We supply schools with building sets for technology lessons. Teachers want a table-top wooden creature that lifts a barbell and snaps its mouth, worked by hand through water-filled syringes, so that pupils see hydraulics at work.

1. Volume is 2,000 kits a year. This is a cheap product, and cost counts for more than finish.
2. The arms must raise the barbell through at least 45 degrees, the forearms must curl it through at least 70 degrees, and the mouth must move through at least 25 degrees. Each movement has its own hand control, which lies on the table, and working one must not drive another.
3. It lifts a 50 g classroom weight hung on the barbell. A pupil's thumb gives 20 N comfortably and 30 N at most.
4. With that weight on, the arms stay where they are when the thumb lets go.
5. Pupils will push and pull every control to its end with 30 N. That must not strain the creature.
6. It stands loose on a table and must not tip with the barbell at full reach and the weight on it.
7. The base is no larger than 225 mm square. The creature is no taller than 500 mm. The whole kit, filled, weighs under 700 g.
8. The base must accept the 6 mm fluted pegs of our existing sets on their 25 mm grid, with at least 30 holes left free for pupils' own additions.
9. Pupils must be able to see the water move. Use is indoors, with the odd spill.
10. A class builds it with glue and simple hand tools. No electrics, screws or nails.
11. It will be made in a small woodworking shop. There is no budget for moulds, and holes are used as drilled: nobody reams or fits them.

# The design

**What a thumb can lift**

I start from the thumb. Two equal syringes joined by a tube pass force and travel one to one, so the main loss is piston friction, which I put at 3 N each. Of 20 N, 14 N reaches the arm. At 30 N it is 24 N.

The load is small but far out. With 100 mm from shoulder to elbow and 90 mm from elbow to barbell, the longest reach is 174 mm. The arms and barbell weigh about 80 g. If all of that hung at the barbell with the 50 g weight, the shoulder would need 0.130 kg × 9.81 × 0.174 m = 0.22 N·m. The true figure is lower.

The cylinder can push on the upper arm at any hole on its 50 mm spacing. At 100 mm from the shoulder, 54 degrees of swing takes about 2 × 100 × sin 27° = 91 mm, and a 10 ml syringe has 60 mm. At 50 mm the travel is 45 mm and the shortest lever is 39 mm, at the top. That gives 14 N × 39 mm = 0.55 N·m, which I rate at 0.52 after friction in the pivots. A lever half as long would still lift the weight, but the load would press back on the piston with 11 N, and friction in the two syringes holds only 6 N. With 39 mm it presses with at most 5.7 N, which is too near 6 N to promise that the arms stay up.

At the elbow the cylinder acts on a dowel 26.5 mm below the joint, with a shortest lever of 17 mm: 14 × 17 = 0.24 N·m, rated at 0.22. Forearms, barbell and weight, 100 g at 90 mm, need 0.09. When the forearm leans back past upright the user must pull. At 0.6 bar of suction the 191 mm² piston gives 11.5 N, less 3 N friction, and 8 N × 17 mm is still 0.14 N·m.

**Keeping three movements apart**

If the elbow cylinder were anchored to the board, raising the arms would also bend the elbow. I hang its holder on the shoulder dowel instead. The distance from there to the elbow never changes, so the elbow keeps its angle as the arms rise. The shoulder cylinder rocks on a dowel through two short posts, 46 mm above the board, which leaves room for its tube underneath.

For the mouth, a syringe under the jaw would stand in the barbell's path, since at full curl the axle comes to about 80 mm from the shoulder. The third syringe therefore stands nose down behind the mast and pulls a nylon line that runs through the top of the head brace and through the throat to the lower jaw. Suction shuts the mouth, 8 N at 22 mm, of which I allow half for the turns of the line: 0.09 N·m for a few grams of card. The jaw falls open by its own weight.

**A light figure on a heavy board**

A solid 20 mm MDF board would weigh 600 g, nearly the whole allowance. A single 4 mm panel would hold a peg over only 4 mm. I glue two 4 mm panels to pine rails and ribs 12 mm high. The result is 200 × 200 × 20 mm and about 310 g, and each peg is gripped at two levels.

One stick on one round peg could turn in the board, so the mast has two 12 mm uprights, 25 mm apart on the grid. A 12 × 13 mm neck fills the gap between them over 44 mm and carries the shoulder and head. One diagonal brace steadies the mast from the board, and another behind the neck guides the jaw's line.

The most heavily bent piece I find is the shoulder dowel. The elbow cylinder pushes on it 39.5 mm out from the near arm's centre. With the forearm held fast and 30 N on the thumb, the 24 N at the piston becomes about 25 N at the pivot, because the cylinder is offset from it, and 25 N × 39.5 mm ÷ 21 mm³ = 47 MPa. Beech breaks at about 100.

**Wood used as drilled**

Above the board, the frame and arms are planed pine strip, sawn and drilled in jigs, with 6 mm beech rod for pegs and pivots. The hole size sets the fit: 6.4 mm where a dowel turns, 6.1 where it is glued, 6.2 for the dry braces. A tight dowel would split pine, so the only tight holes are 5.9 mm in the MDF, where fluted pegs go in dry.

Plywood, 5 mm thick, serves where short grain would break: the barbell's two gears are cut by laser, and four slotted plates that grip thumb pads are routed. Head, teeth and arm skins are 0.5 mm card. Flat pieces are cut on a steel-rule die and folded ones by laser. The tongue is 0.4 mm, so that it springs back when the jaw lifts it.

Six 10 ml Luer slip syringes, 18 O-rings, clear PVC tube, tape and chenille stems are bought, so no mould is needed. Tape wound on each working barrel jams it in its 18 mm socket. The O-rings keep parts in place along the dowels. The barbell's axle lies in crooks in the two card hands, with a tape strap over it at each wrist. The strap is needed: the weight hangs 16 mm outside the near hand and tends to lift the far end.

**Where each stroke ends**

A full stroke must end at a syringe and never in the linkage. For the shoulder the water does this one way: its two barrels hold 8.8 ml between them, so the hand piston bottoms with the arms up. It can't do it the other way. If the working piston bottomed with the arms down, a 30 N pull would be more than air pressure can hold in the circuit (0.1 N/mm² × 191 mm² = 19 N) and might draw air in. So a plywood stop on the hand plunger hooks the barrel's flange first, with 1 mm of water still under the working piston. Each side of the hook is 5 mm square and bears at most 15 N × 12.4 mm ÷ 21 mm³ = 9 MPa, where plywood breaks at 30 or more. The elbow's hand plunger meets the bead in its barrel one way and a plywood stop the other. The jaw's stop has a window round the barrel's flange and works both ways.

**Building and refilling**

The base is glued first, then the mast flat on the bench, which keeps its three sticks in line. Posts and mast push into the board. The rear syringe, shoulder syringe, throat and lower jaw follow, then the arms from the neck outward, the barbell, upper jaw and eyes. The elbow cylinder slides on last, before the circuits are filled, bled and connected. Tubes pull off for refilling. The arm dowels are glued, so a broken arm means new sticks and dowels.

**Check against the brief**

- Volume and shop: sawing, jigs, laser, router and card dies suit 2,000 a year. Cost: not costed; parts and working time must be priced before release.
- Movement: met in part, with 54 degrees at the shoulder, 83 at the elbow and 30 at the jaw. The elbow and jaw have their full range only with the arms lowered, because the raised barbell lies between the jaws. Each has its own hand syringe on the table. No circuit drives another, but the raised barbell can push the jaw, which the longer neck described below must prevent.
- 50 g at 20 N: met on calculation at the shoulder, with 0.52 N·m against 0.22. The elbow has 0.22 against 0.09, but its plunger is tied to the dowel with a twisted chenille stem, and that tie is to be tested.
- Staying put: to be tested. The estimate is 5.7 N at the shoulder and 0.09 N·m ÷ 17 mm = 5.3 N at the elbow, against 6 N of friction, and friction varies between syringes. If either joint sinks, its tube needs a pinch clamp.
- 30 N at the ends: missed with the arms raised, when a control can drive the barbell into the card head. With them lowered the stops take it, provided each circuit is filled to its measure; the shoulder's may be 0.2 ml short before a pull can draw air in. The shoulder's stop, and whether the bead in the elbow's hand syringe holds a 30 N pull, are to be tested. Holding the arms while pushing is another matter: the outer post's dry peg can then be pulled up with about 24 N, and the mast's two are pulled up as well. Their grip is to be tested.
- Tipping: met. The base alone gives 0.310 kg × 9.81 × 0.100 m = 0.30 N·m about the front edge. Arms and weight, all taken 112 mm beyond it, give 0.14.
- Size: met, with a 200 mm base where 225 is allowed and 439 mm height where 500 is. Mass: about 600 g against 700, an estimate to be weighed.
- Pegs: met, 5.9 mm holes on the 25 mm grid. The figure plugs 5 of 49 and leaves 44, where 30 are asked.
- Visible water: met, with clear barrels and tubes.
- No electrics, screws or nails: met. Whether a class can build it with hand tools is to be tested.

The main weakness is that the raised barbell lies between the open jaws. Because the circuits are independent, a pupil can drive it into the head or bite it. Before release the neck must be longer and the jaw's line led anew, so that the barbell passes under the open jaw, and the lift must end a few degrees sooner, so that the axle clears the neck at full curl; 61 mm of height and 9 degrees of lift are to spare. The order of building has to be worked out with them, since the barbell goes into the hands from above, where the jaw would then be. None of these changes is in the model yet: it still has the short neck, the old path for the jaw's line and the full lift. Until then, whoever tries it must lower the arms before curling the barbell or shutting the mouth, and uncurl it and open the mouth before raising them again. The jaw's hinge is masking tape and will need replacing, and bare wood and card must be wiped after a spill. Whether the MDF still swells round its peg holes is to be tested; if it does, the board needs varnish.

design.py (build123d, millimetres) builds the pieces and their assembly, and ends with product, the parts list, where each made piece names the folder of its shop programs. Its other words: bodies: what moves as one, the first standing still; joins: how the copies of a body hold; joints: a tree, each at 0 in the pose drawn; after: joints that move first; holds_by: the pair that keeps a setting, or hand, or load; stops: copies that meet at the end of a range; loops: pins that close a linkage; couples: gears, screws, belts and cables; followers: pushed along until they touch; cables: drawn only; order: each copy with the way it comes from, and how far; show: about six seconds of the product at work; beside: lies by the product; flexes: a piece that bends as the hinge; limbs: a latch, tab or flap that bends as part of its piece; yearly: how many are made in a year; spec: the ratings, loads, sizes and flows of such a product; drives: what moves each axis; tools: tool points with their payload. Part 1 of 2:

FILE: design.py
"""Hydraulic creature: a wooden weight lifter with a card head, worked by three pairs of syringes.

Places in the side view are (forward, up); forward is -y. Angles rise from forward toward up.
"""

from math import acos, asin, atan2, cos, degrees, dist, radians, sin, sqrt, tan

from build123d import *


def ahead(point, angle, along, across=0):
    """The point that lies so far along a direction, and so far to its left."""
    c, s = cos(radians(angle)), sin(radians(angle))
    return point[0] + along * c - across * s, point[1] + along * s + across * c


def heading(a, b):
    return degrees(atan2(b[1] - a[1], b[0] - a[0]))


def aim(pivot, pin, offset):
    """Angle and length of a cylinder that swivels on a pivot, and has its pin so far left of it."""
    span = dist(pivot, pin)
    return heading(pivot, pin) - degrees(asin(offset / span)), sqrt(span**2 - offset**2)


# Stock and fits: the wood is only sawn and drilled, and no dowel is tight in the pine, which it would split
STICK, DOWEL = 12, 6  # planed pine and stock beech rod
EDGE = 0.5  # sanded edges
GLUE_HOLE = 6.1  # a fixed dowel slides in by hand and is glued
SLIP_HOLE = 6.2  # in the braces, which go on dry
RUN_HOLE = 6.4
GRIP_HOLE = 5.9  # in the board, whose MDF has no grain to split along
FLUTES = 20  # the length of pegs and stay that goes dry into the board has flutes that crush; drawn smooth
LEAD_IN = 0.3  # on holes and on dowel ends
END_HOLE_DEPTH = 16
DRILL_POINT = 118
PLY = 5
CARD, THIN_CARD = 0.5, 0.4  # the tongue is thin, so that it springs back
TAPE = 0.2
TAB_FOLD, TAB_OVERRUN, FOLD_OVERRUN = 20, 1, 4  # a crease runs out past its ends; less so on a short tab
PLAY = 0.3  # between neighbours on one dowel; a feeler keeps it while glue sets
RING_BORE, RING_CORD = 5.5, 2
RING_NIP = 0.25  # the rings are retainers, not seals; those of the gears and the mast are pushed so far home
PEG, PIN, STAY, SHORT_DOWEL, MAST_DOWEL, CROSS_DOWEL, ARM_DOWEL, LONG_DOWEL, AXLE = 35, 40, 75, 80, 100, 100, 110, 120, 140

# Base: two drilled panels on four rails and two ribs
BASE = 200
PANEL = 4
RAIL_WIDTH, RAIL_HEIGHT = 10, 12
RAIL_LENGTH = BASE - RAIL_WIDTH
PITCH, HOLE_ROWS = 25, 7
BASE_RIB_WIDTH, BASE_RIB_X = 15, 1.5 * PITCH  # between two rows of holes
BASE_RIB_LENGTH = BASE - 2 * RAIL_WIDTH
BOARD = 2 * PANEL + RAIL_HEIGHT
PEG_Z = BOARD + END_HOLE_DEPTH - PEG  # each peg goes to the bottom of its stick's hole

# Mast
STICK_LENGTH = 150
STICK_HOLES = (25, 75, 125)
UPRIGHTS = (PITCH, 2 * PITCH)  # forward of the board's middle
MAST = sum(UPRIGHTS) / 2
MAST_BACK, MAST_FRONT = UPRIGHTS[0] - STICK / 2, UPRIGHTS[1] + STICK / 2
NECK_DEPTH = PITCH - STICK  # it fills the gap between the uprights, and is pinned and glued to both
NECK_BACK, NECK_FRONT = MAST - NECK_DEPTH / 2, MAST + NECK_DEPTH / 2
NECK_LENGTH, NECK_FOOT = 250, 126
LOW_DOWEL_Z, HIGH_DOWEL_Z = BOARD + STICK_HOLES[1], BOARD + STICK_HOLES[2]
SHOULDER_Z, BRACE_PIN_Z, HEAD_PIN_Z = 196, 246, 351
NECK_HOLES = [z - NECK_FOOT for z in (HIGH_DOWEL_Z, BRACE_PIN_Z, HEAD_PIN_Z)]
NECK_SHOULDER = SHOULDER_Z - NECK_FOOT
LOW_DOWEL_Y, HIGH_DOWEL_Y, BRACE_PIN_Y, HEAD_PIN_Y = -69, -65, -NECK_FRONT, -47  # their front ends

# Braces: mitred at 45 degrees; holes are measured from the corner that the brace fills
BRACE_LENGTH = 120
BRACE_MIDDLE = BRACE_LENGTH / 2 - STICK / 2
STAY_Y = 2 * PITCH
FOOT_BRACE_HOLES = (STICK_HOLES[1], MAST_BACK + STAY_Y)
HEAD_BRACE_HOLES = (STICK_HOLES[1], STICK_HOLES[1])
BRACE_TIE_HOLE = -14
BRACE_TOP = BRACE_PIN_Z + HEAD_BRACE_HOLES[1]

# Posts
POST_WIDTH, POST_DEPTH, POST_HEIGHT, POST_HOLE = 13, 17, 55, 46
POSTS_X = (-3 * PITCH, -2 * PITCH)
POST_PIVOT = (2 * PITCH, BOARD + POST_HOLE)

# Arms
ARM_ANGLE, FOREARM_ANGLE = 22.5, 98
CROSS_AT, ELBOW_AT = STICK_HOLES[1] - STICK_HOLES[0], STICK_HOLES[2] - STICK_HOLES[0]
ARM_FROM, ARM_TO = -STICK_HOLES[0], STICK_LENGTH - STICK_HOLES[0]
ARM_HOLES = [(0, 0, RUN_HOLE), (CROSS_AT, 0, GLUE_HOLE), (ELBOW_AT, 0, RUN_HOLE)]
TIE_AT, AXLE_AT = -26.5, 90
FOREARM_HOLES = (TIE_AT, 0)
FOREARM_FROM, FOREARM_TO = -35, 80
TAPER_FROM, TAPER_TIP = 15, 1  # one face of each forearm runs out to a chisel tip
SHOULDER = (MAST, SHOULDER_Z)
CROSS, ELBOW = ahead(SHOULDER, ARM_ANGLE, CROSS_AT), ahead(SHOULDER, ARM_ANGLE, ELBOW_AT)
TIE, BARBELL = ahead(ELBOW, FOREARM_ANGLE, TIE_AT), ahead(ELBOW, FOREARM_ANGLE, AXLE_AT)
NEAR_ARM_X, FAR_ARM_X = -17, 23.5
NEAR_FOREARM_X, FAR_FOREARM_X = -36, 36.3
PLATE_X = NEAR_ARM_X - STICK / 2 - PLAY - PLY / 2
NEAR_SKIN_X = PLATE_X - PLY / 2 - PLAY  # inner faces of the four skins
FAR_SKIN_X = FAR_ARM_X + STICK / 2
NEAR_HAND_X = NEAR_FOREARM_X - STICK / 2
FAR_HAND_X = FAR_FOREARM_X + STICK / 2
SHOULDER_DOWEL_X, CROSS_DOWEL_X, ELBOW_DOWEL_X, TIE_DOWEL_X, AXLE_X = -81, -52, -63, -66, -82  # their near ends
TIE_RING_X = -58.5

# Gears: module 3.5
TEETH, GEAR_TIP, GEAR_BORE = 18, 35, 6.4
TOOTH = ((28.8, 3.9), (32, 2.8), (GEAR_TIP, 1))  # radius and half width along a flank
GEAR_ROOT = 28
CRANK_RADIUS = 20
NEAR_GEAR_X = -73.5
FAR_GEAR_X = FAR_HAND_X + CARD + RING_CORD - RING_NIP + PLY / 2
NEAR_GEAR_ANGLE, FAR_GEAR_ANGLE = 4, 50
HOOK_X = (NEAR_GEAR_X + NEAR_HAND_X) / 2  # a weight hangs between the near hand and its gear, where it passes the jaws

# Syringe, 10 ml, with an ISO 80369-7 Luer slip nozzle; measured from the empty mark
BARREL, BORE, BARREL_LENGTH, STROKE = 17.6, 15.6, 74, 60
CONE, NOZZLE_LENGTH, NOZZLE_TIP, NOZZLE_BORE, LUER_TAPER = 4, 10, 4, 2, 0.06
FLANGE_LENGTH, FLANGE_OVAL, FLANGE_WIDTH, FLANGE_THICKNESS = 36, 42, 22, 2
FINGER_RIBS, FINGER_RIB_WIDTH, FINGER_RIB_HEIGHT = ((12.5, 10), (15, 7)), 1, 0.4  # on each wing of the flange: from the axis, and length
BEAD, BEAD_RAMP = 0.5, 2  # keeps the plunger in
PLUNGER_LENGTH, PISTON_LENGTH, PISTON_LIP, DISC = 98, 8.5, 2, 1.5
RIB_WIDTH, RIB_NECK, RIB_TAPER, RIB = 14, 10, 24, 1.2
KNOB, KNOB_LENGTH = 7, 5
PAD, PAD_THICKNESS = 19, 2
PAD_HOLE, PAD_HOLE_AT = 4, 4  # the pad comes closed, and is pierced with punch pliers for a tie, whose pile squeezes through; alike on all six

# Holders
HOLDER_WIDTH, HOLDER_LENGTH, HOLDER_THICKNESS = 35, 40, 12
HOLDER_PIVOT, SOCKET_AT, SOCKET = 8, 18, 18
HOLDER_BEVEL = 2.5  # on the pivot end of the one that rocks between posts and mast
ROCKER = [  # one half
    (-HOLDER_PIVOT, HOLDER_THICKNESS / 2 - HOLDER_BEVEL), (HOLDER_BEVEL - HOLDER_PIVOT, HOLDER_THICKNESS / 2), (HOLDER_LENGTH - HOLDER_PIVOT, HOLDER_THICKNESS / 2),
]
SHIM = 0.25  # tape is wound on each barrel until it jams in its socket: about two turns, drawn as squeezed
SHIM_LIP, SHIM_LIP_HEIGHT, SHIM_LIP_ARC = 1.2, 3, 80  # its folded end bears on the holder
SHIM_TURNED = (0, 90, 0)

# Push plate: (along, across) from the cross dowel
PLATE_PIN, PLATE_OFFSET = 23, 11  # from the thumb pad to the dowel
PLATE_FOOT = -PLATE_PIN - PAD_THICKNESS - 7
PLATE_FRONT = -27  # the tie dowel passes it by 4 with the arms right down and the elbow right open
PLATE = [(8, 7, 7), (PLATE_FOOT, 7, 3), (PLATE_FOOT, PLATE_FRONT, 5), (-9, PLATE_FRONT, 6), (8, -7, 7)]
SLOT_LENGTH, SLOT_WIDTH, SLOT_NECK = 22, 1.9, 12

# Cylinders as they stand
CHENILLE = 6
EYE_PLAY = 0.1  # between the elbow tie and its dowel
EYE = DOWEL / 2 + CHENILLE / 2 + EYE_PLAY
TIE_OFFSET, PAD_BEYOND_TIE = EYE + PAD_HOLE_AT, 7
ELBOW_RAM_X, JAW_RAM_Y, JAW_RAM_LEAN = -56.5, 17.5, 3
LINE_TRAVEL = 0.42  # mm of the third plunger for a degree of the jaw; the mean of 0.38 to 0.46


def shoulder_ram(turn):
    """Angle and length of the shoulder's cylinder when the arms have risen so far."""
    return aim(POST_PIVOT, ahead(SHOULDER, ARM_ANGLE + turn, CROSS_AT), SOCKET_AT + PLATE_OFFSET)


def elbow_ram(turn):
    """Angle and length of the elbow's cylinder when the forearms have swung so far back."""
    return aim(SHOULDER, ahead(ELBOW, FOREARM_ANGLE + turn, TIE_AT), -SOCKET_AT - TIE_OFFSET)


# Strokes. Each range ends in a syringe, so that a plunger pushed home or drawn right out never strains a link:
#   shoulder: down, the hand syringe's flange meets the hook of its stop, with the working piston still off its barrel's floor;
#     up, the hand piston bottoms, with the barbell still under the upper teeth
#   elbow: open, the hand plunger meets its bead; bent, its stop meets the flange, with the working plunger still off the elbow dowel
#   jaw: open and shut, the hand syringe's flange meets the ends of the window in its stop
SHOULDER_RANGE, ELBOW_RANGE, JAW_RANGE = (-48, 6), (-28, 55), (0, 30)
SHOULDER_RAM_ANGLE, SHOULDER_RAM_LENGTH = shoulder_ram(0)
ELBOW_RAM_ANGLE, ELBOW_RAM_LENGTH = elbow_ram(0)
SHOULDER_DRAW, SHOULDER_PUSH = (abs(shoulder_ram(turn)[1] - SHOULDER_RAM_LENGTH) for turn in SHOULDER_RANGE)
ELBOW_DRAW, ELBOW_PUSH = (abs(elbow_ram(turn)[1] - ELBOW_RAM_LENGTH) for turn in ELBOW_RANGE)
JAW_PUSH, JAW_DRAW = (LINE_TRAVEL * turn for turn in JAW_RANGE)
STROKES = [(SHOULDER_DRAW, SHOULDER_PUSH), (ELBOW_DRAW, ELBOW_PUSH), (JAW_DRAW, JAW_PUSH)]

# Water in each barrel, in mm. The circuits' barrels hold 8.8 ml (shoulder), 12.7 ml (elbow) and 10.7 ml (jaw) together
SHOULDER_SPARE = 1  # left under the working piston with the arms down, so that a hard pull ends at the stop and draws no air
SHOULDER_SEAT = SHOULDER_RAM_LENGTH - SHOULDER_DRAW - SHOULDER_SPARE - PLATE_PIN - PLUNGER_LENGTH  # each barrel's empty mark, from its holder's middle
ELBOW_SEAT, JAW_SEAT = -18, -35
SHOULDER_FILL = SHOULDER_DRAW + SHOULDER_SPARE
ELBOW_FILL = ELBOW_RAM_LENGTH + PAD_BEYOND_TIE - PLUNGER_LENGTH - ELBOW_SEAT
JAW_FILL = 20
SHOULDER_HAND_FILL = SHOULDER_PUSH  # no more than the lift takes
ELBOW_HAND_FILL, JAW_HAND_FILL = STROKE - ELBOW_DRAW, 36
HAND_SYRINGES = ((-65, -134, -33, SHOULDER_HAND_FILL), (-54, -200, -33, ELBOW_HAND_FILL), (-160, -49, -86, JAW_HAND_FILL))  # x, y, direction, fill

# Stops: plywood forks on the thumb pads of the hand plungers, measured like them from the piston
STOP_HEAD, STOP_HALF, STOP_BAR, STOP_CORNER = PLUNGER_LENGTH + 10, 17, 5, 3
STOP_FORK, STOP_WINDOW, STOP_MOUTH = RIB_WIDTH + 2 * PLAY, FLANGE_LENGTH + 2, BARREL + 2 * PLAY
SHOULDER_STOP_FOOT = BARREL_LENGTH + FINGER_RIB_HEIGHT - SHOULDER_HAND_FILL + SHOULDER_PUSH + PLAY  # the piston bottoms first
SHOULDER_STOP_HOOK = BARREL_LENGTH - FLANGE_THICKNESS - SHOULDER_HAND_FILL - SHOULDER_DRAW
ELBOW_STOP_FOOT = BARREL_LENGTH + FINGER_RIB_HEIGHT - ELBOW_HAND_FILL + ELBOW_PUSH
JAW_STOP_FOOT = BARREL_LENGTH + FINGER_RIB_HEIGHT - JAW_HAND_FILL + JAW_PUSH
JAW_STOP_HOOK = BARREL_LENGTH - FLANGE_THICKNESS - JAW_HAND_FILL - JAW_DRAW
ELBOW_STOP = [(ELBOW_STOP_FOOT, STOP_HALF), (STOP_HEAD, STOP_HALF, STOP_CORNER)]  # one half

# Tubes, soft PVC 3.2 x 5: each hangs free from its working syringe, and runs through these points to its hand syringe
TUBE = 5
TUBE_ROUTES = [
    [(-33, -11, 30), (-51, 6, 27), (-84, 42, 24), (-107, 53, 22), (-132, 54, 14), (-148, 30, 9), (-153, -5, 8), (-154, -32, 12), (-147, -57, 15), (-130, -82, 12), (-103, -102, 8)],
    [(-76, 18, 131), (-113, 10, 98), (-144, -14, 64), (-150, -28, 32), (-143, -47, 8), (-133, -87, 3), (-114, -120, 3), (-97, -158, 6)],
    [(14.5, 20, 70), (14, 35, 48), (17, 62, 28), (5, 90, 24), (-37, 105, 20), (-93, 112, 5), (-145, 80, 3), (-164, 14, 4)],
]

# Chenille stems: the elbow tie from the tie dowel, the tube tie from the board's middle
TIE_FRONT_TAIL = [(11.5, 3, -4), (9.5, -3, -3.5), (4.5, -4.5, -3), (0.5, -10.5, -5), (-2.5, -15.5, -9.5), (-10, -20, -7.5), (-31, -20, -7)]
TIE_BACK_TAIL = [(-4, -5.5, -7.5), (2, -6.5, -10.5), (7, -11, -8), (2, -17, -2.5), (-9, -14, -3.5), (-25, -12, -6), (-40, -12, -5)]
TUBE_TIE_TAIL = [(-10, 11, 66), (-12, 16.5, 59), (-17, 20.5, 54.5), (-28, 22, 53.5), (-45, 22, 52.5)]
TUBE_TIE_LOOP = [(16, 10, 68), (22, 19, 68), (17, 31, 65), (7, 33.5, 60), (-2, 31.5, 59.5), (-13, 26, 58.5)]  # its end is twisted round the tail

# Tape wraps: from, to
MAST_TAPES = ((115, 139), (150, 170))
NECK_TAPE = (226, 250)
HAND_TAPE = (50, 68)
AXLE_STRAP, AXLE_STRAP_LAP = 9, 1  # the width of clear tape that runs from each wrist over the axle
THROAT_TAPE, THROAT_TAPE_LAP = (29, 41), 18
EYE_TAPE_HEIGHT, EYE_TAPE_LENGTH, EYE_TAPE_DROOP = 10, 28, 4
HINGE_TAPE_WIDTH, HINGE_TAPE_LEG = 11, 10

# Head. Outlines are corners (x, y, radius) in the flat; a fold is (from, to, angle, radius, thickness if thin), with its flap on the left
THROAT_Z, THROAT_HEIGHT, THROAT_MIDDLE, WING, WING_SWEEP = 290, 73, 7, 48, 35
THROAT = [(THROAT_MIDDLE + 1, 0), (WING, 28), (WING, 48), (THROAT_MIDDLE + 1, THROAT_HEIGHT)]  # one half
WING_FOLD = ((THROAT_MIDDLE, THROAT_HEIGHT), (THROAT_MIDDLE, 0), -WING_SWEEP, CARD)
LINE, LINE_HOLE = 0.3, 3  # nylon line from the third plunger, limp enough for the jaw to fall open
THROAT_LINE_AT, JAW_LINE_AT = (-12, 27), 35
KNOT_HOLE, KNOT_PITCH = 1.5, 8  # the line is tied through two holes in the lower jaw
BRACE_EYE = (0, HEAD_BRACE_HOLES[0] - NECK_BACK, BRACE_TOP)  # the line rises through the brace's upper hole
LINE_IN_EYE = [(1, -2, -14), (0, -2.5, -0.5), (-0.5, -4.5, 0.7)]
FANG = [(45, 50), (41, 41.5), (34, 56)]
LOWER_FANG = [(44, 25.5), (34, 18.5), (40, 27)]

UPPER_JAW_Z, UPPER_JAW_DROOP = 362.5, 9
UPPER_JAW_EDGE = ((-11, 34.5), (85, 8))
UPPER_JAW = [(-6, 6), (1, 6), (1, 9), *UPPER_JAW_EDGE, (94, 2)]  # one half
UPPER_JAW_TAB = ((0, -6), (0, 6), -90 - UPPER_JAW_DROOP, CARD)
UPPER_JAW_FOLD = ((1, 7.5), (93, 3), -36, CARD)
UPPER_TEETH = [
    (3, -7), (96, -3), (96, 1.5), (90, 8), (84, 1.5), (79, 7), (75, 1.5), (69, 7), (64, 1.5), (56, 9), (50, 1.5), (40, 10),
    (32, 1.5), (24, 10), (17, 1.5), (9, 10), (3, 1.5),
]
UPPER_TEETH_FOLD = ((3, 0), (96, 0), -54, CARD)

JAW_HINGE, LOWER_JAW_RISE = (NECK_FRONT + 1.5, 289.5), 3
LOWER_JAW_EDGE = ((8, 32), (89, 5))
LOWER_JAW = [(0, 8.5), *LOWER_JAW_EDGE, (93, 1)]  # one half
LOWER_JAW_FOLD = ((0, 7), (92, 2), 35, CARD)
LOWER_TEETH = [
    (6, -6), (78, -2.5), (78, 1.5), (75, 6), (72, 2), (68, 6.5), (64, 2), (59, 7), (56, 3), (52, 7.5), (49, 3), (45, 8.5),
    (42, 4), (38, 10), (34, 4), (30, 10), (26, 4), (22, 10), (18, 4), (12, 10), (6, 2),
]
LOWER_TEETH_FOLD = ((6, 0), (78, 0), 55, CARD)
TEETH_INSET = 1

TONGUE_Z = 331
TONGUE_HALF = 11.5
TONGUE = [(-9, TONGUE_HALF), (42, TONGUE_HALF, 40), (64, 3, 3)]  # one half; it narrows, so that it slides between the rows of teeth as the jaw lifts it
TONGUE_TAB = ((0, -TONGUE_HALF), (0, TONGUE_HALF), 65, CARD, THIN_CARD)

NOSE_AT, NOSE_LENGTH = 42, 31
NOSE_FLOOR, NOSE_WALL = 8, 11  # half the floor's angle and a wall's angle in the flat
NOSE_APEX = (-NOSE_LENGTH, 0)
NOSE_FOOT_FOLD, NOSE_RIDGE_FOLD, NOSE_RIDGE, NOSTRIL_FOLD = 132, 90, 2, -85
NOSTRIL = [(0, 1.5), (1.6, 1.5), (3.5, -3.5, 4), (11, -6.5, 6), (17, 1.5, 6), (12.5, 9, 5), (4.5, 9.5, 3), (1.6, 8), (0, 8)]

EYES_Z = 365
EYES = [
    (-42, -2.5), (-41, 3.5, 11), (-36, 9.5, 19), (-28.5, 13.5, 25), (-18.5, 15.5), (-18, 34), (-24, 35.5, 12), (-29, 40, 11),
    (-31, 45.5, 8), (-29.5, 51), (-53, 47, 75), (-62.5, 46.5, 3), (-64.5, 49.5, 1.5), (-61, 52, 11), (-51.5, 54.5, 45), (-27, 56),
    (-23, 58.5), (-28, 62.5, 20), (-46, 66, 5), (-48, 67.5, 3), (-48.5, 70, 1.5), (-46.5, 71.5, 7), (-43.5, 72.5, 6),
    (-35.5, 71.5, 20), (-27, 67.5, 45), (-18, 61), (-13.5, 63), (-18, 65, 7), (-20.5, 68.5, 6), (-21, 72, 2.5), (-19, 74, 3),
    (-16, 74, 4), (-10.5, 70, 14), (-7, 63.5), (-2, 63, 11), (2.5, 60.5, 11), (5.5, 56.5, 7), (6, 52.5, 10), (4.5, 46, 20),
    (1.5, 40.5, 14), (-2.5, 37, 12), (-8.5, 35), (-7, 27, 40), (-8.5, 17), (3.5, 19, 45), (20, 14), (24, 31.5), (20, 33.5, 8),
    (17.5, 37.5, 12), (16.5, 42, 8), (18, 47.5, 19), (21, 52.5, 20), (25.5, 57, 20), (31, 60, 18), (36.5, 61), (40.5, 66.5, 20),
    (46.5, 71, 60), (49.5, 73, 2), (51.5, 72.5, 2), (52.5, 70.5, 1.5), (51, 68, 8), (43, 61), (45.5, 59.5), (54.5, 65.5, 75),
    (66.5, 71, 45), (73, 73, 7), (76.5, 72.5, 1), (76.5, 70, 2), (74, 68, 7), (64, 65, 50), (49, 57), (50.5, 55), (80.5, 57.5, 18),
    (84.5, 57, 3), (86.5, 54, 1.5), (83.5, 51.5, 7), (77, 50, 25), (50.5, 50.5), (49.5, 44, 18), (45, 37, 17), (39.5, 33, 16),
    (33, 31.5), (27, 11.5), (38.5, 7, 17), (41, -2.5), (0, 1, 150),
]

# Arm skins: the upper ones from the shoulder, the hands from the elbow
CROOK_RADIUS, CROOK_DEPTH = 2.9, 2  # the axle drops into the crook of each thumb
CROOK_FLOOR = AXLE_AT - DOWEL / 2
CROOK = [
    (AXLE_AT + CROOK_DEPTH, SLIP_HOLE / 2), (CROOK_FLOOR, SLIP_HOLE / 2, CROOK_RADIUS),
    (CROOK_FLOOR, -SLIP_HOLE / 2, CROOK_RADIUS), (AXLE_AT + CROOK_DEPTH, -SLIP_HOLE / 2),
]
NEAR_SKIN = [
    (-21, 39), (-4, 43.5, 25), (4.5, 43, 25), (9, 42, 5), (12, 37.5, 11), (14, 25, 50), (15.5, 19.5, 12), (18.5, 15.5, 7),
    (23.5, 14, 20), (32, 13.5, 45), (57.5, 16, 150), (74.5, 16.5, 150), (95, 16, 130), (110, 14, 9), (113.5, 12, 5), (115.5, 7.5, 16),
    (116.5, 0.5, 18), (115.5, -5.5, 15), (112, -11.5, 6), (105, -12.5, 40), (50, -10.5, 150), (-3, -16.5, 80), (-19.5, -14.5, 15),
    (-25, -11.5, 20), (-29, -8, 10), (-31, -4, 15), (-32, 1.5, 20), (-31, 17, 70), (-30, 23.5, 25), (-27, 31, 25),
]
CRANK_FROM, CRANK_TO, CRANK_ANGLE = 22, 44, 25  # the near skin steps out to lie beside the elbow holder
CRANK_RUN, CRANK_STEP = ahead((0, 0), CRANK_ANGLE, CRANK_TO - CRANK_FROM)
CRANK_LOSS = CRANK_TO - CRANK_FROM - CRANK_RUN
NEAR_SKIN_FOLDS = [((CRANK_FROM, -14), (CRANK_FROM, 15), -CRANK_ANGLE, CARD), ((CRANK_TO, -12), (CRANK_TO, 15), CRANK_ANGLE, CARD)]
FAR_SKIN = [
    (-19, 32.5), (-15, 39, 15), (-10.5, 42.5, 14), (-4, 44.5, 20), (3.5, 44.5, 14), (8, 43, 7), (10.5, 40.5, 6), (11.5, 37.5, 9),
    (11.5, 28, 20), (12.5, 23, 15), (15, 18.5, 6), (21.5, 16, 20), (36.5, 14.5, 65), (67, 18, 150), (82, 18.5, 120), (99.5, 17, 95),
    (110, 15, 7), (113.5, 11, 14), (116, 4.5, 20), (116.5, -2, 13), (115, -7, 9), (112.5, -10, 6), (108, -11.5, 14),
    (102.5, -11.5, 20), (96, -10), (93, -12, 7), (83.5, -10, 25), (77, -11), (70, -14, 12), (64.5, -11.5), (50.5, -13.5),
    (46.5, -17, 13), (8.5, -18, 90), (-8, -15.5, 55), (-19, -11.5, 15), (-23.5, -7.5, 20), (-26.5, -3, 13), (-28.5, 6.5, 20),
    (-26, 18.5, 45),
]
NEAR_HAND = [
    (99.5, -6), (95, -10, 9), (90.5, -10.5), (98, -14.5), (92.5, -19.5, 11), (87, -19), (89, -22, 11), (94.5, -24.5),
    (89, -27.5, 9), (82.5, -26.5, 4), (80, -23, 5), (80.5, -16.5), (73, -9.5, 7), (69, -8.5, 12), (42, -10.5, 70),
    (25.5, -15.5, 75), (0.5, -17.5, 135), (-15.5, -16), (-23, -10), (-20, 0, 8), (-25, 8, 8), (-26, 16, 15), (-23.5, 26, 7),
    (-16, 30, 9), (-8.5, 27.5, 25), (3, 19.5, 30), (8, 11), (16, 10, 65), (58.5, 14, 50), (74.5, 10.5, 4), (77.5, 12, 12),
    (85, 18.5, 12), (94, 18.5), (90, 14, 14), (90, 8), *CROOK,
]
FAR_HAND = [
    (101, 21), (97, 23.5, 4), (93, 22.5, 18), (85, 18.5, 14), (80.5, 11, 13), (78, 8.5, 6), (72.5, 7, 20), (64, 7, 90),
    (18.5, 11, 45), (7, 15, 50), (-9, 25, 14), (-15, 26, 15), (-19.5, 25.5, 20), (-23, 24.5, 5), (-25.5, 21.5, 5),
    (-25, 10, 10), (-20, 1, 8), (-22, -10.5), (-12.5, -16), (-7, -14.5, 19), (9.5, -18.5, 30), (25.5, -14.5), (30.5, -16.5, 7),
    (37.5, -12, 14), (43.5, -11, 25), (60.5, -11.5, 35), (70, -9.5, 7), (73, -10, 6), (78, -13.5, 18), (82.5, -19.5, 14),
    (84, -23.5, 15), (85, -33.5, 11), (87, -37.5, 11), (94, -44, 7), (97, -45, 4), (100.5, -44), (96, -40, 9),
    (94, -34, 11), (92, -29), (98.5, -32, 5), (102.5, -30.5), (98, -28, 5), (96, -23, 7), (92, -17.5), (98, -20.5, 8),
    (102.5, -21), (98.5, -14.5, 10), (97, -9, 6), (93, -6.5), *reversed(CROOK), (92.5, 9.5, 10), (97.5, 15.5, 5), (97, 19.5, 2),
]
NEAR_WRIST, FAR_WRIST = (13.8, 10.2), (11.6, 8.4)  # each hand's edges under its tape: on the taper's side, on the other


def both_halves(half):
    """An outline that is symmetric about x, from its half."""
    return [*half, *((x, -y, *r) for x, y, *r in reversed(half))]


def other_side(fold):
    """The fold mirrored in x."""
    (ax, ay), (bx, by), angle, radius = fold
    return (bx, -by), (ax, -ay), angle, radius


def nose_card():
    """A tapered tunnel: floor, far wall and near wall fan out in the flat, and each wall ends in a nostril."""
    rays = [-NOSE_FLOOR, NOSE_FLOOR, NOSE_FLOOR + NOSE_WALL, NOSE_FLOOR + 2 * NOSE_WALL]
    back = [ahead(NOSE_APEX, ray, NOSE_LENGTH) for ray in rays]
    front = [ahead(NOSE_APEX, ray, 2 * NOSE_LENGTH) for ray in rays]
    far, near = rays[1] + NOSE_WALL / 2, rays[2] + NOSE_WALL / 2
    far_nostril = [(*ahead(front[1], far, out, up), *r) for out, up, *r in NOSTRIL]
    near_nostril = [(*ahead(front[3], near, out, -up), *r) for out, up, *r in reversed(NOSTRIL)]
    neck, low, high = NOSTRIL[1][0] / 2, NOSTRIL[0][1], NOSTRIL[-1][1]
    folds = [
        (ahead(front[3], near, neck, -low), ahead(front[3], near, neck, -high), NOSTRIL_FOLD, CARD),
        (ahead(front[1], far, neck, high), ahead(front[1], far, neck, low), NOSTRIL_FOLD, CARD),
        (back[2], front[2], NOSE_RIDGE_FOLD, NOSE_RIDGE),
        (back[1], front[1], NOSE_FOOT_FOLD, CARD),
    ]
    return [*front[:2], *far_nostril, front[2], *near_nostril, front[3], *reversed(back)], [], folds


# Each card: its outline, its holes (x, y, diameter), and its folds from the outermost in
NEAR_WING_FOLD = ((-THROAT_MIDDLE, 0), (-THROAT_MIDDLE, THROAT_HEIGHT), -WING_SWEEP, CARD)
EYES_CARD = EYES, [], []
THROAT_CARD = (
    [*THROAT, *((-x, y) for x, y in reversed(THROAT))],
    [(0, HEAD_PIN_Z - THROAT_Z, GLUE_HOLE), (*THROAT_LINE_AT, LINE_HOLE)],
    [WING_FOLD, NEAR_WING_FOLD],
)
FANG_CARD = FANG, [], []
LOWER_FANG_CARD = LOWER_FANG, [], []
UPPER_JAW_CARD = both_halves(UPPER_JAW), [], [UPPER_JAW_FOLD, other_side(UPPER_JAW_FOLD), UPPER_JAW_TAB]
LOWER_JAW_CARD = both_halves(LOWER_JAW), [(x, 0, KNOT_HOLE) for x in (JAW_LINE_AT, JAW_LINE_AT + KNOT_PITCH)], [LOWER_JAW_FOLD, other_side(LOWER_JAW_FOLD)]
UPPER_TEETH_CARD = UPPER_TEETH, [], [UPPER_TEETH_FOLD]
LOWER_TEETH_CARD = LOWER_TEETH, [], [LOWER_TEETH_FOLD]
TONGUE_CARD = both_halves(TONGUE), [], [TONGUE_TAB]
NOSE_CARD = nose_card()
HAND_HOLES = [(0, 0, GLUE_HOLE)]
NEAR_SKIN_CARD = NEAR_SKIN, [(-CRANK_LOSS, 0, RUN_HOLE), *ARM_HOLES[1:]], NEAR_SKIN_FOLDS
FAR_SKIN_CARD = FAR_SKIN, ARM_HOLES, []
NEAR_HAND_CARD = NEAR_HAND, HAND_HOLES, []
FAR_HAND_CARD = FAR_HAND, HAND_HOLES, []


# Features that several pieces share


def outline(corners):
    """The face inside a list of corners, rounded where a corner has a radius."""
    points = [Vector(corner[:2]) for corner in corners]
    with BuildSketch(mode=Mode.PRIVATE) as sketch:
        with BuildLine():
            ends = []
            for k, (corner, point) in enumerate(zip(corners, points)):
                back, on = ((points[n % len(points)] - point).normalized() for n in (k - 1, k + 1))
                radius, half = sum(corner[2:]), acos(back.dot(on)) / 2
                ends.append((point + back * radius / tan(half), point + on * radius / tan(half)))
                if radius:
                    TangentArc(*ends[-1], tangent=-back)
            for (_, start), (end, _) in zip(ends, ends[1:] + ends[:1]):
                Line(start, end)
        make_face()
    return sketch.face()


def fold_frame(a, b, angle, radius, thickness):
    """A fold's line, the width of card that bends, and its axis beside that line."""
    line = Plane((*a, 0), x_dir=Vector(b) - Vector(a), z_dir=(0, 0, 1)).location
    width = radians(abs(angle)) * (radius + thickness / 2)
    return line, width, line * Pos(0, -width / 2, thickness + radius if angle > 0 else -radius)


def flap(a, b, angle, radius, thickness=CARD):
    """The move that takes a flap from the flat to where it lies when folded."""
    line, width, axis = fold_frame(a, b, angle, radius, thickness)
    return axis * Rot(angle, 0, 0) * axis.inverse() * line * Pos(0, -width, 0) * line.inverse()


def folded(sheet, a, b, angle, radius, thickness=CARD):
    """The three parts of a card after one more fold: what stays, the bend and the flap."""
    line, width, axis = fold_frame(a, b, angle, radius, thickness)
    overrun = TAB_OVERRUN if dist(a, b) < TAB_FOLD else FOLD_OVERRUN
    zone = Solid.make_box(dist(a, b) + 2 * overrun, width, 3 * CARD, Plane(line * Pos(-overrun, -width / 2, -CARD)))
    stays, moves = sorted(sheet.cut(zone).solids(), key=lambda part: part.distance_to((line * Pos(dist(a, b) / 2, -width, 0)).position))
    root = stays.faces().filter_by(Plane(line * Pos(0, -width / 2, 0) * Rot(90, 0, 0))).sort_by_distance((line * Pos(dist(a, b) / 2, 0, 0)).position)[0]
    bend = Solid.revolve(root, abs(angle), Axis(axis.position, Plane(axis).x_dir * angle))
    return stays, bend, moves.moved(flap(a, b, angle, radius, thickness))


def card(corners, holes, folds, thickness=CARD):
    with BuildPart() as piece:
        with BuildSketch():
            add(outline(corners))
            for x, y, d in holes:
                with Locations((x, y)):
                    Circle(d / 2, mode=Mode.SUBTRACT)
        extrude(amount=thickness, dir=(0, 0, 1))
        for fold in folds:
            stays, bend, moved = folded(piece.part, *fold)
            add(stays, mode=Mode.REPLACE)
            add([bend, moved])
    return piece.part


def stick(start, end, width=STICK, height=STICK, y=0):
    """A planed length along x."""
    with BuildSketch(Plane.YZ.offset(start), mode=Mode.PRIVATE) as section:
        with Locations((y, 0)):
            RectangleRounded(width, height, EDGE)
    extrude(section.sketch, amount=end - start)


def cross_hole(middle, along, d, through=STICK):
    """A hole right through, with a lead-in at both mouths."""
    for out in (Vector(along), -Vector(along)):
        with Locations(Plane(Vector(middle) + out * through / 2, z_dir=out)):
            CounterSinkHole(d / 2, d / 2 + LEAD_IN, through, 90)


def end_hole(x, sign):
    """A peg's hole in the end of a stick that faces +x (1) or -x (-1)."""
    r, tip = GLUE_HOLE / 2, GLUE_HOLE / 2 / tan(radians(DRILL_POINT / 2))
    section = [(0, 0), (0, r + LEAD_IN), (LEAD_IN, r), (END_HOLE_DEPTH, r), (END_HOLE_DEPTH + tip, 0)]
    revolve(outline([(x - sign * depth, y) for depth, y in section]), Axis.X, mode=Mode.SUBTRACT)


def ribbon(points, plane):
    """The section of an open run of tape, which lies to the right of the points."""
    with BuildSketch(plane, mode=Mode.PRIVATE) as section:
        with BuildLine():
            Polyline(points)
            offset(amount=TAPE, side=Side.RIGHT)
        make_face()
    return section.sketch


# Base


def make_base_panel():
    with BuildPart() as panel:
        Box(BASE, BASE, PANEL, align=(Align.CENTER, Align.CENTER, Align.MIN))
        with Locations((0, 0, PANEL)), GridLocations(PITCH, PITCH, HOLE_ROWS, HOLE_ROWS):
            CounterSinkHole(GRIP_HOLE / 2, GRIP_HOLE / 2 + LEAD_IN, PANEL, 90)
    return panel.part


def make_base_rail():
    with BuildPart() as rail:
        Box(RAIL_LENGTH, RAIL_WIDTH, RAIL_HEIGHT, align=(Align.MIN, Align.CENTER, Align.CENTER))
    return rail.part


def make_base_rib():
    with BuildPart() as rib:
        Box(BASE_RIB_LENGTH, BASE_RIB_WIDTH, RAIL_HEIGHT)
    return rib.part


# Dowels


def dowel(length):
    with BuildPart() as rod:
        Cylinder(DOWEL / 2, length, align=(Align.CENTER, Align.CENTER, Align.MIN))
        chamfer(rod.edges().filter_by(GeomType.CIRCLE), LEAD_IN)
    return rod.part


def make_peg():
    return dowel(PEG)


def make_pin():
    return dowel(PIN)


def make_stay():
    return dowel(STAY)


def make_short_dowel():
    return dowel(SHORT_DOWEL)


def make_mast_dowel():
    return dowel(MAST_DOWEL)


def make_cross_dowel():
    return dowel(CROSS_DOWEL)


def make_arm_dowel():
    return dowel(ARM_DOWEL)


def make_long_dowel():
    return dowel(LONG_DOWEL)


def make_axle():
    return dowel(AXLE)


# Sticks: x along the grain, z along the robot's axes


def make_upright():
    with BuildPart() as upright:
        stick(0, STICK_LENGTH)
        for x in STICK_HOLES:
            cross_hole((x, 0, 0), (0, 1, 0), GLUE_HOLE)
        end_hole(0, -1)
        end_hole(STICK_LENGTH, 1)
    return upright.part


def make_neck():
    with BuildPart() as neck:
        stick(0, NECK_LENGTH, NECK_DEPTH)
        for x in NECK_HOLES:
            cross_hole((x, 0, 0), (0, 1, 0), GLUE_HOLE, NECK_DEPTH)
        cross_hole((NECK_SHOULDER, 0, 0), (0, 0, 1), GLUE_HOLE)
    return neck.part


def make_post():
    with BuildPart() as post:
        stick(0, POST_HEIGHT, POST_DEPTH, POST_WIDTH)
        cross_hole((POST_HOLE, 0, 0), (0, 0, 1), GLUE_HOLE, POST_WIDTH)
        end_hole(0, -1)
    return post.part


def brace(holes):
    """A stick across a square corner at the origin, with a hole square to each mitre."""
    with BuildPart() as piece:
        stick(-BRACE_LENGTH / 2, BRACE_LENGTH / 2, y=-BRACE_MIDDLE)
        for sign, reach in zip((-1, 1), holes):
            mitre = Plane(Vector(sign, -1, 0).normalized() * reach, z_dir=(sign, 1, 0))
            split(bisect_by=mitre, keep=Keep.BOTTOM)
            with Locations(mitre):
                Hole(SLIP_HOLE / 2, 2 * STICK)
    return piece.part


def make_foot_brace():
    with BuildPart() as piece:
        add(brace(FOOT_BRACE_HOLES))
        cross_hole((BRACE_TIE_HOLE, -BRACE_MIDDLE, 0), (0, 0, 1), SLIP_HOLE)
    return piece.part


def make_head_brace():
    return brace(HEAD_BRACE_HOLES)


def make_upper_arm():
    with BuildPart() as arm:
        stick(ARM_FROM, ARM_TO)
        for x, y, d in ARM_HOLES:
            cross_hole((x, y, 0), (0, 0, 1), d)
        end_hole(ARM_FROM, -1)
        end_hole(ARM_TO, 1)
    return arm.part


def taper(x):
    """Where the tapered face of a forearm lies across the stick."""
    return (STICK - TAPER_TIP) * (x - TAPER_FROM) / (FOREARM_TO - TAPER_FROM) - STICK / 2


def make_forearm():
    with BuildPart() as arm:
        stick(FOREARM_FROM, FOREARM_TO)
        split(bisect_by=Plane((TAPER_FROM, -STICK / 2, 0), z_dir=(TAPER_TIP - STICK, FOREARM_TO - TAPER_FROM, 0)))
        for x in FOREARM_HOLES:
            cross_hole((x, 0, 0), (0, 0, 1), GLUE_HOLE)
    return arm.part


def holder_holes(pivot_hole):
    """A holder takes its barrel along z, and has its pivot and its grain along x."""
    cross_hole((0, 0, 0), (1, 0, 0), pivot_hole, HOLDER_WIDTH)
    cross_hole((0, SOCKET_AT, 0), (0, 0, 1), SOCKET, HOLDER_THICKNESS)


def holder(pivot_hole):
    with BuildPart() as block:
        stick(-HOLDER_WIDTH / 2, HOLDER_WIDTH / 2, HOLDER_LENGTH, HOLDER_THICKNESS, HOLDER_LENGTH / 2 - HOLDER_PIVOT)
        holder_holes(pivot_hole)
    return block.part


def make_swivel_holder():
    return holder(RUN_HOLE)


def make_fixed_holder():
    return holder(GLUE_HOLE)


def make_rocker_holder():
    with BuildPart() as block:
        with BuildSketch(Plane.YZ):
            add(outline(both_halves(ROCKER)))
        extrude(amount=HOLDER_WIDTH / 2, both=True)
        holder_holes(RUN_HOLE)
    return block.part


# Flat wooden pieces


def t_slot(pad, neck):
    """It takes a thumb pad at that point, and lets the plunger's stem out toward -x."""
    with BuildSketch(mode=Mode.PRIVATE) as slot, Locations(pad):
        SlotOverall(SLOT_LENGTH, SLOT_WIDTH, rotation=90)
        Rectangle(PLUNGER_LENGTH, neck, align=(Align.MAX, Align.CENTER))
    return slot.sketch


def make_push_plate():
    """It hangs on the cross dowel, and takes the thumb pad in a T-slot."""
    with BuildPart() as plate:
        with BuildSketch():
            add(outline(PLATE))
            Circle(RUN_HOLE / 2, mode=Mode.SUBTRACT)
            add(t_slot((-PLATE_PIN - PAD_THICKNESS / 2, -PLATE_OFFSET), SLOT_NECK), mode=Mode.SUBTRACT)
        extrude(amount=PLY, dir=(0, 0, 1))
    return plate.part


def stop(half):
    """A fork beside a plunger's stem, whose feet meet the barrel's flange."""
    with BuildPart() as fork:
        with BuildSketch():
            add(outline(both_halves(half)))
            add(t_slot((PLUNGER_LENGTH - PAD_THICKNESS / 2, 0), STOP_FORK), mode=Mode.SUBTRACT)
        extrude(amount=PLY, dir=(0, 0, 1))
    return fork.part


def make_elbow_stop():
    return stop(ELBOW_STOP)


def windowed_stop(hook, foot):
    """It reaches on round the flange, which runs in its window."""
    half = [
        (hook - STOP_BAR, STOP_WINDOW / 2 + STOP_BAR, 2 * STOP_CORNER), (foot + STOP_BAR, STOP_WINDOW / 2 + STOP_BAR, STOP_CORNER),
        (foot + 3 * STOP_BAR, STOP_HALF, STOP_CORNER), (STOP_HEAD, STOP_HALF, STOP_CORNER),
    ]
    with BuildPart() as fork:
        add(stop(half))
        with BuildSketch(), Locations((hook, 0)):
            Rectangle(foot - hook, STOP_WINDOW, align=(Align.MIN, Align.CENTER))
            Rectangle(STOP_BAR, STOP_MOUTH, align=(Align.MAX, Align.CENTER))
        extrude(amount=PLY, mode=Mode.SUBTRACT)
    return fork.part


def make_shoulder_stop():
    return windowed_stop(SHOULDER_STOP_HOOK, SHOULDER_STOP_FOOT)


def make_jaw_stop():
    return windowed_stop(JAW_STOP_HOOK, JAW_STOP_FOOT)


def make_gear():
    flank = [(sqrt(r**2 - half**2), half) for r, half in TOOTH]
    step = 360 / TEETH
    with BuildPart() as gear:
        with BuildSketch():
            with BuildLine():
                for k in range(TEETH):
                    ThreePointArc([ahead((0, 0), k * step, x, -y) for x, y in flank])
                    Line([ahead((0, 0), k * step, flank[-1][0], sign * flank[-1][1]) for sign in (-1, 1)])
                    ThreePointArc([ahead((0, 0), k * step, x, y) for x, y in reversed(flank)])
                    ThreePointArc(ahead((0, 0), k * step, *flank[0]), ahead((0, 0), (k + 0.5) * step, GEAR_ROOT), ahead((0, 0), (k + 1) * step, flank[0][0], -flank[0][1]))
            make_face()
            Circle(GEAR_BORE / 2, mode=Mode.SUBTRACT)
        extrude(amount=PLY, dir=(0, 0, 1))
    return gear.part


def make_crank_gear():
    with BuildPart() as gear:
        add(make_gear())
        with Locations((CRANK_RADIUS, 0, PLY)):
            Hole(GEAR_BORE / 2)
    return gear.part


# Card pieces


def make_eyes():
    return card(*EYES_CARD)


def make_throat():
    return card(*THROAT_CARD)


def make_fang():
    return card(*FANG_CARD)


def make_lower_fang():
    return card(*LOWER_FANG_CARD)


def make_upper_jaw():
    return card(*UPPER_JAW_CARD)


def make_lower_jaw():
    return card(*LOWER_JAW_CARD)


def make_far_upper_teeth():
    return card(*UPPER_TEETH_CARD)


def make_near_upper_teeth():
    return mirror(make_far_upper_teeth(), Plane.XZ)


def make_far_lower_teeth():
    return card(*LOWER_TEETH_CARD)


def make_near_lower_teeth():
    return mirror(make_far_lower_teeth(), Plane.XZ)


def make_tongue():
    return card(*TONGUE_CARD, THIN_CARD)


def make_nose():
    return card(*NOSE_CARD)


def make_near_skin():
    return card(*NEAR_SKIN_CARD)


def make_far_skin():
    return card(*FAR_SKIN_CARD)


def make_near_hand():
    return card(*NEAR_HAND_CARD)


def make_far_hand():
    return card(*FAR_HAND_CARD)


# Bought pieces


def make_barrel():
    tip, wall = -CONE - NOZZLE_LENGTH, (BARREL - BORE) / 2
    stop = STROKE + PISTON_LENGTH + DISC
    section = [
        (tip, NOZZLE_BORE / 2), (tip, NOZZLE_TIP / 2), (-CONE, (NOZZLE_TIP + LUER_TAPER * NOZZLE_LENGTH) / 2), (-wall, BARREL / 2),
        (BARREL_LENGTH, BARREL / 2), (BARREL_LENGTH, BORE / 2), (stop + BEAD_RAMP, BORE / 2), (stop, BORE / 2 - BEAD), (stop, BORE / 2),
        (0, BORE / 2), (wall - CONE, NOZZLE_BORE / 2),
    ]
    with BuildPart() as barrel:
        revolve(outline(section), Axis.X)
        with BuildSketch(Plane.YZ.offset(BARREL_LENGTH)):
            Ellipse(FLANGE_OVAL / 2, FLANGE_WIDTH / 2)
            Circle(FLANGE_LENGTH / 2, mode=Mode.INTERSECT)
            Circle(BORE / 2, mode=Mode.SUBTRACT)
        extrude(amount=-FLANGE_THICKNESS)
        with BuildSketch(Plane.YZ.offset(BARREL_LENGTH)):
            for out, length in FINGER_RIBS:
                with Locations((-out, 0), (out, 0)):
                    SlotOverall(length, FINGER_RIB_WIDTH, rotation=90)
        extrude(amount=FINGER_RIB_HEIGHT)
    return barrel.part


def make_plunger():
    pad = PLUNGER_LENGTH - PAD_THICKNESS
    rib = outline(both_halves([(PISTON_LENGTH, RIB_WIDTH / 2), (pad - RIB_TAPER, RIB_WIDTH / 2), (pad, RIB_NECK / 2)]))
    with BuildPart() as plunger:
        for turn in (0, 90):
            extrude(rib.rotate(Axis.X, turn), amount=RIB / 2, both=True)
        for start, length, d in ((PISTON_LENGTH, -KNOB_LENGTH, KNOB), (PISTON_LENGTH, DISC, BORE - PLAY), (pad, PAD_THICKNESS, PAD)):
            with BuildSketch(Plane.YZ.offset(start)):
                Circle(d / 2)
            extrude(amount=length)
        with BuildSketch(Plane.YZ.offset(pad)), Locations((-PAD_HOLE_AT, -PAD_HOLE_AT)):
            Circle(PAD_HOLE / 2)
        extrude(amount=PAD_THICKNESS, mode=Mode.SUBTRACT)
    return plunger.part


def make_piston():
    lip, waist, nose = PISTON_LIP, BORE / 2 - BEAD, (BARREL - BORE) / 2 - CONE
    section = [
        (nose, 0), (nose, NOZZLE_BORE / 2), (0, BORE / 2), (lip, BORE / 2), (lip + BEAD, waist), (PISTON_LENGTH - lip - BEAD, waist),
        (PISTON_LENGTH - lip, BORE / 2), (PISTON_LENGTH, BORE / 2), (PISTON_LENGTH, KNOB / 2), (PISTON_LENGTH - KNOB_LENGTH, KNOB / 2),
        (PISTON_LENGTH - KNOB_LENGTH, 0),
    ]
    with BuildPart() as piston:
        revolve(outline(section), Axis.X)
    return piston.part


def make_o_ring():
    with BuildPart() as ring:
        Torus((RING_BORE + RING_CORD) / 2, RING_CORD / 2)
    return ring.part


def chenille(path):
    with BuildPart() as stem:
        with BuildSketch(Plane(path @ 0, z_dir=path % 0)):
            Circle(CHENILLE / 2)
        sweep(path=path)
    return stem.part


def make_elbow_tie():
    """It passes through the thumb pad and tight round the tie dowel, and its ends are twisted together below."""
    top, rear, pad = (0, EYE, -PAD_HOLE_AT), (-EYE, 0, -PAD_HOLE_AT), (PAD_BEYOND_TIE, EYE, -PAD_HOLE_AT)
    with BuildLine() as path:
        Spline(*reversed(TIE_FRONT_TAIL), pad, tangents=((1, 0, 0), (-1, 0, 0)), tangent_scalars=(1, 1))
        Line(pad, top)
        TangentArc(top, rear, tangent=(-1, 0, 0))
        Spline(rear, *TIE_BACK_TAIL, tangents=((0, -1, 0), (-1, 0, 0)), tangent_scalars=(1, 1))
    return chenille(path.wire())


def make_tube_tie():
    """It passes through the foot brace and round the jaw's tube."""
    forward, up = ahead((MAST_BACK, BOARD), -135, BRACE_TIE_HOLE, -BRACE_MIDDLE)
    near, far = (-STICK / 2, -forward, up), (STICK / 2, -forward, up)
    with BuildLine() as path:
        Spline(*reversed(TUBE_TIE_TAIL), near, tangents=((1, 0, 0), (1, 0, 0)), tangent_scalars=(1, 1))
        Line(near, far)
        Spline(far, *TUBE_TIE_LOOP, tangents=((1, 0, 0), (-1, 0, 0)), tangent_scalars=(1, 1))
    return chenille(path.wire())


def mast_tape(start, end):
    """A turn of tape round both uprights and the neck."""
    with BuildPart() as tape:
        with BuildSketch(Plane.XY.offset(start)), Locations((0, -MAST)):
            RectangleRounded(STICK + 2 * TAPE, MAST_FRONT - MAST_BACK + 2 * TAPE, TAPE)
            Rectangle(STICK, MAST_FRONT - MAST_BACK, mode=Mode.SUBTRACT)
        extrude(amount=end - start)
    return tape.part

def make_barrel_tape():
    """It lies round a barrel along x, and its folded end stands toward -y."""
    half = HOLDER_THICKNESS / 2
    with BuildPart() as tape:
        for start, end, wall, arc in ((-half, half, SHIM, 360), (half, half + SHIM_LIP_HEIGHT, SHIM_LIP, SHIM_LIP_ARC)):
            section = outline([(start, -BARREL / 2), (start, -BARREL / 2 - wall), (end, -BARREL / 2 - wall), (end, -BARREL / 2)])
            revolve(section.rotate(Axis.X, -arc / 2), Axis.X, arc)
    return tape.part


def make_low_mast_tape():
    return mast_tape(*MAST_TAPES[0])


def make_high_mast_tape():
    return mast_tape(*MAST_TAPES[1])


def make_neck_tape():
    """It binds the foot of the head brace to the neck."""
    low, high = NECK_TAPE
    foot = BRACE_TOP - BRACE_LENGTH / sqrt(2)
    bound = [(-NECK_FRONT, low), (-NECK_BACK, low), (-NECK_BACK, foot), (high - foot - NECK_BACK, high), (-NECK_FRONT, high)]
    with BuildPart() as tape:
        with BuildSketch(Plane.YZ):
            add(outline(bound))
            offset(amount=TAPE)
            with Locations((0, low)):
                Rectangle(BASE, high - low, align=(Align.CENTER, Align.MIN), mode=Mode.INTERSECT)
        extrude(amount=STICK / 2 + TAPE, both=True)
        with BuildSketch(Plane.YZ):
            add(outline(bound))
        extrude(amount=STICK / 2, both=True, mode=Mode.SUBTRACT)
        with BuildSketch(Plane.XZ), Locations((0, BRACE_PIN_Z)):
            Circle(RUN_HOLE / 2)
        extrude(amount=MAST, mode=Mode.SUBTRACT)
    return tape.part


def hand_tape(on_taper, on_back):
    """A strap from both faces of a forearm over the axle, and a turn round the forearm and the wrist of its hand that holds the strap's ends."""
    half, axle = STICK / 2, (AXLE_AT, 0)
    tip, root = (FOREARM_TO, half), (HAND_TAPE[1] - AXLE_STRAP_LAP, taper(HAND_TAPE[1] - AXLE_STRAP_LAP))
    rise, fall = ahead(tip, *aim(tip, axle, -DOWEL / 2)), ahead(root, *aim(root, axle, DOWEL / 2))
    with BuildPart() as tape:
        for lap, mode in ((TAPE, Mode.ADD), (0, Mode.SUBTRACT)):
            for x in HAND_TAPE:
                wrist = [(on_back, -half), (on_back, -half - CARD), (-on_taper, -half - CARD), (-on_taper, -half)]
                with BuildSketch(Plane.YZ.offset(x)):
                    add(outline([(taper(x), -half), (taper(x), half), (half, half), *wrist]))
                    if lap:
                        offset(amount=lap, kind=Kind.INTERSECTION)
            loft(ruled=True, mode=mode)
        with BuildSketch():
            with BuildLine():
                Line(root, fall)
                ThreePointArc(fall, (AXLE_AT + DOWEL / 2, 0), rise)
                Polyline(rise, tip, (HAND_TAPE[0], half))
                offset(amount=TAPE, side=Side.LEFT)
            make_face()
        extrude(amount=AXLE_STRAP / 2, both=True)
    return tape.part


def make_near_hand_tape():
    return hand_tape(*NEAR_WRIST)


def make_far_hand_tape():
    return hand_tape(*FAR_WRIST)


def make_throat_tape():
    """It runs from wing to wing behind the neck, and draws both wings back."""
    on_wing = [(flap(*WING_FOLD) * Pos(x, 0, z)).position for x, z in ((WING - THROAT_TAPE_LAP, CARD), (WING, CARD), (WING, 0))]
    half = [*((p.X, p.Z) for p in on_wing), (STICK / 2, -NECK_DEPTH)]
    with BuildPart() as tape:
        run = ribbon([*((-x, z) for x, z in half), *reversed(half)], Plane.XZ.offset(-THROAT_TAPE[0]))
        extrude(run, amount=THROAT_TAPE[1] - THROAT_TAPE[0], dir=(0, 1, 0))
    return tape.part


def make_eye_tape():
    """It holds the back of the eyes to the neck."""
    half = STICK / 2
    with BuildPart() as tape:
        run = ribbon([(EYE_TAPE_LENGTH, 0), (half, 0), (half, -NECK_DEPTH), (-half, -NECK_DEPTH)][::-1], Plane.XZ.offset(EYE_TAPE_DROOP))
        extrude(run, amount=EYE_TAPE_HEIGHT + EYE_TAPE_DROOP, dir=(0, 1, 0))
        low = [(-STICK, 0), (half + TAPE, 0), (EYE_TAPE_LENGTH, -EYE_TAPE_DROOP), (-STICK, -EYE_TAPE_DROOP)]
        extrude(outline(low), amount=2 * STICK, both=True, mode=Mode.SUBTRACT)
    return tape.part


def make_hinge_tape():
    """The lower jaw's hinge: one leg on the throat, one on the jaw."""
    throat = NECK_FRONT + CARD
    on_jaw = [ahead(JAW_HINGE, LOWER_JAW_RISE, along, CARD) for along in (0, HINGE_TAPE_LEG)]
    corner = (throat, on_jaw[0][1] - (on_jaw[0][0] - throat) * tan(radians(LOWER_JAW_RISE)))
    with BuildPart() as tape:
        run = ribbon([(-f, z) for f, z in ((throat, corner[1] + HINGE_TAPE_LEG), corner, on_jaw[1])], Plane.YZ)
        extrude(run, amount=HINGE_TAPE_WIDTH / 2, both=True)
    return tape.part


# Places


def spot(x, point):
    return [x, -point[0], point[1]]


def side(x, point, angle):
    """A frame in the side view: its x at that angle, its z toward the near side."""
    return Plane(spot(x, point), x_dir=(0, -cos(radians(angle)), sin(radians(angle))), z_dir=(-1, 0, 0)).location


def across(x, point):
    """A frame whose z runs from the near side to the far side."""
    return Pos(*spot(x, point)) * Rot(0, 90, 0)


def backward(y, z):
    """A frame in the mast's plane whose z runs to the rear."""
    return Pos(0, y, z) * Rot(-90, 0, 0)


def on_table(x, y, direction):
    """A syringe that lies on its nose and its flange."""
    lean = degrees(atan2(FLANGE_WIDTH / 2 - BARREL / 2, BARREL_LENGTH - FLANGE_THICKNESS))
    return Pos(x, y, BARREL / 2) * Rot(0, 0, direction) * Rot(0, -lean, 0)


def teeth_place(edge, fold, sign, z):
    """A row of teeth along the edge of a jaw's far (1) or near (-1) cheek."""
    x, y = ahead(edge[0], heading(*edge), 0, -TEETH_INSET)
    return flap(*(fold if sign > 0 else other_side(fold))) * Pos(x, sign * y, z) * Rot(0, 0, sign * heading(*edge))


def at(place, *point):
    """A point of a placed piece, in the product's frame."""
    return list((place * Pos(*point)).position)


def way(place, *direction):
    """A direction of a placed piece, in the product's frame."""
    return list((place * Pos(*direction)).position - place.position)


UP_THE_BORE = Rot(0, -90, 0)  # lays a syringe along a holder's socket
SHOULDER_HOLDER = side(PLATE_X, POST_PIVOT, SHOULDER_RAM_ANGLE) * UP_THE_BORE.inverse()
ELBOW_HOLDER = side(ELBOW_RAM_X, SHOULDER, ELBOW_RAM_ANGLE) * Rot(180, 0, 0) * UP_THE_BORE.inverse()
JAW_HOLDER = Pos(0, JAW_RAM_Y, HIGH_DOWEL_Z) * Rot(0, JAW_RAM_LEAN, 0) * Rot(0, 0, -90)
BARRELS = [
    SHOULDER_HOLDER * Pos(0, SOCKET_AT, SHOULDER_SEAT) * UP_THE_BORE,
    side(ELBOW_RAM_X, SHOULDER, ELBOW_RAM_ANGLE) * Pos(ELBOW_SEAT, -SOCKET_AT, 0),
    JAW_HOLDER * Pos(0, SOCKET_AT, JAW_SEAT) * UP_THE_BORE,
    *(on_table(x, y, direction) for x, y, direction, _ in HAND_SYRINGES),
]
FILLS = [SHOULDER_FILL, ELBOW_FILL, JAW_FILL, *(fill for *_, fill in HAND_SYRINGES)]
SHIMS = [barrel * Pos(-seat, 0, 0) * Rot(turn, 0, 0) for barrel, seat, turn in zip(BARRELS, (SHOULDER_SEAT, ELBOW_SEAT, JAW_SEAT), SHIM_TURNED)]
PLUNGERS = [barrel * Pos(fill, 0, 0) for barrel, fill in zip(BARRELS, FILLS)]
TRAVELS = [*([-draw, push] for draw, push in STROKES), *([-push, draw] for draw, push in STROKES)]

FACE = Plane((0, -NECK_FRONT, 0), x_dir=(1, 0, 0), z_dir=(0, -1, 0)).location
THROAT_PLACE = FACE * Pos(0, THROAT_Z, 0)
UPPER_JAW_PLACE = FACE * Pos(0, UPPER_JAW_Z, 2 * CARD) * Rot(180, 0, -90) * flap(*UPPER_JAW_TAB).inverse()
TONGUE_PLACE = FACE * Pos(0, TONGUE_Z, CARD) * Rot(0, 0, -90) * flap(*TONGUE_TAB).inverse()
LOWER_JAW_PLACE = side(0, JAW_HINGE, LOWER_JAW_RISE) * Rot(-90, 0, 0)

CLEAR_OF_STICK = STICK / 2 + PLAY + RING_CORD / 2
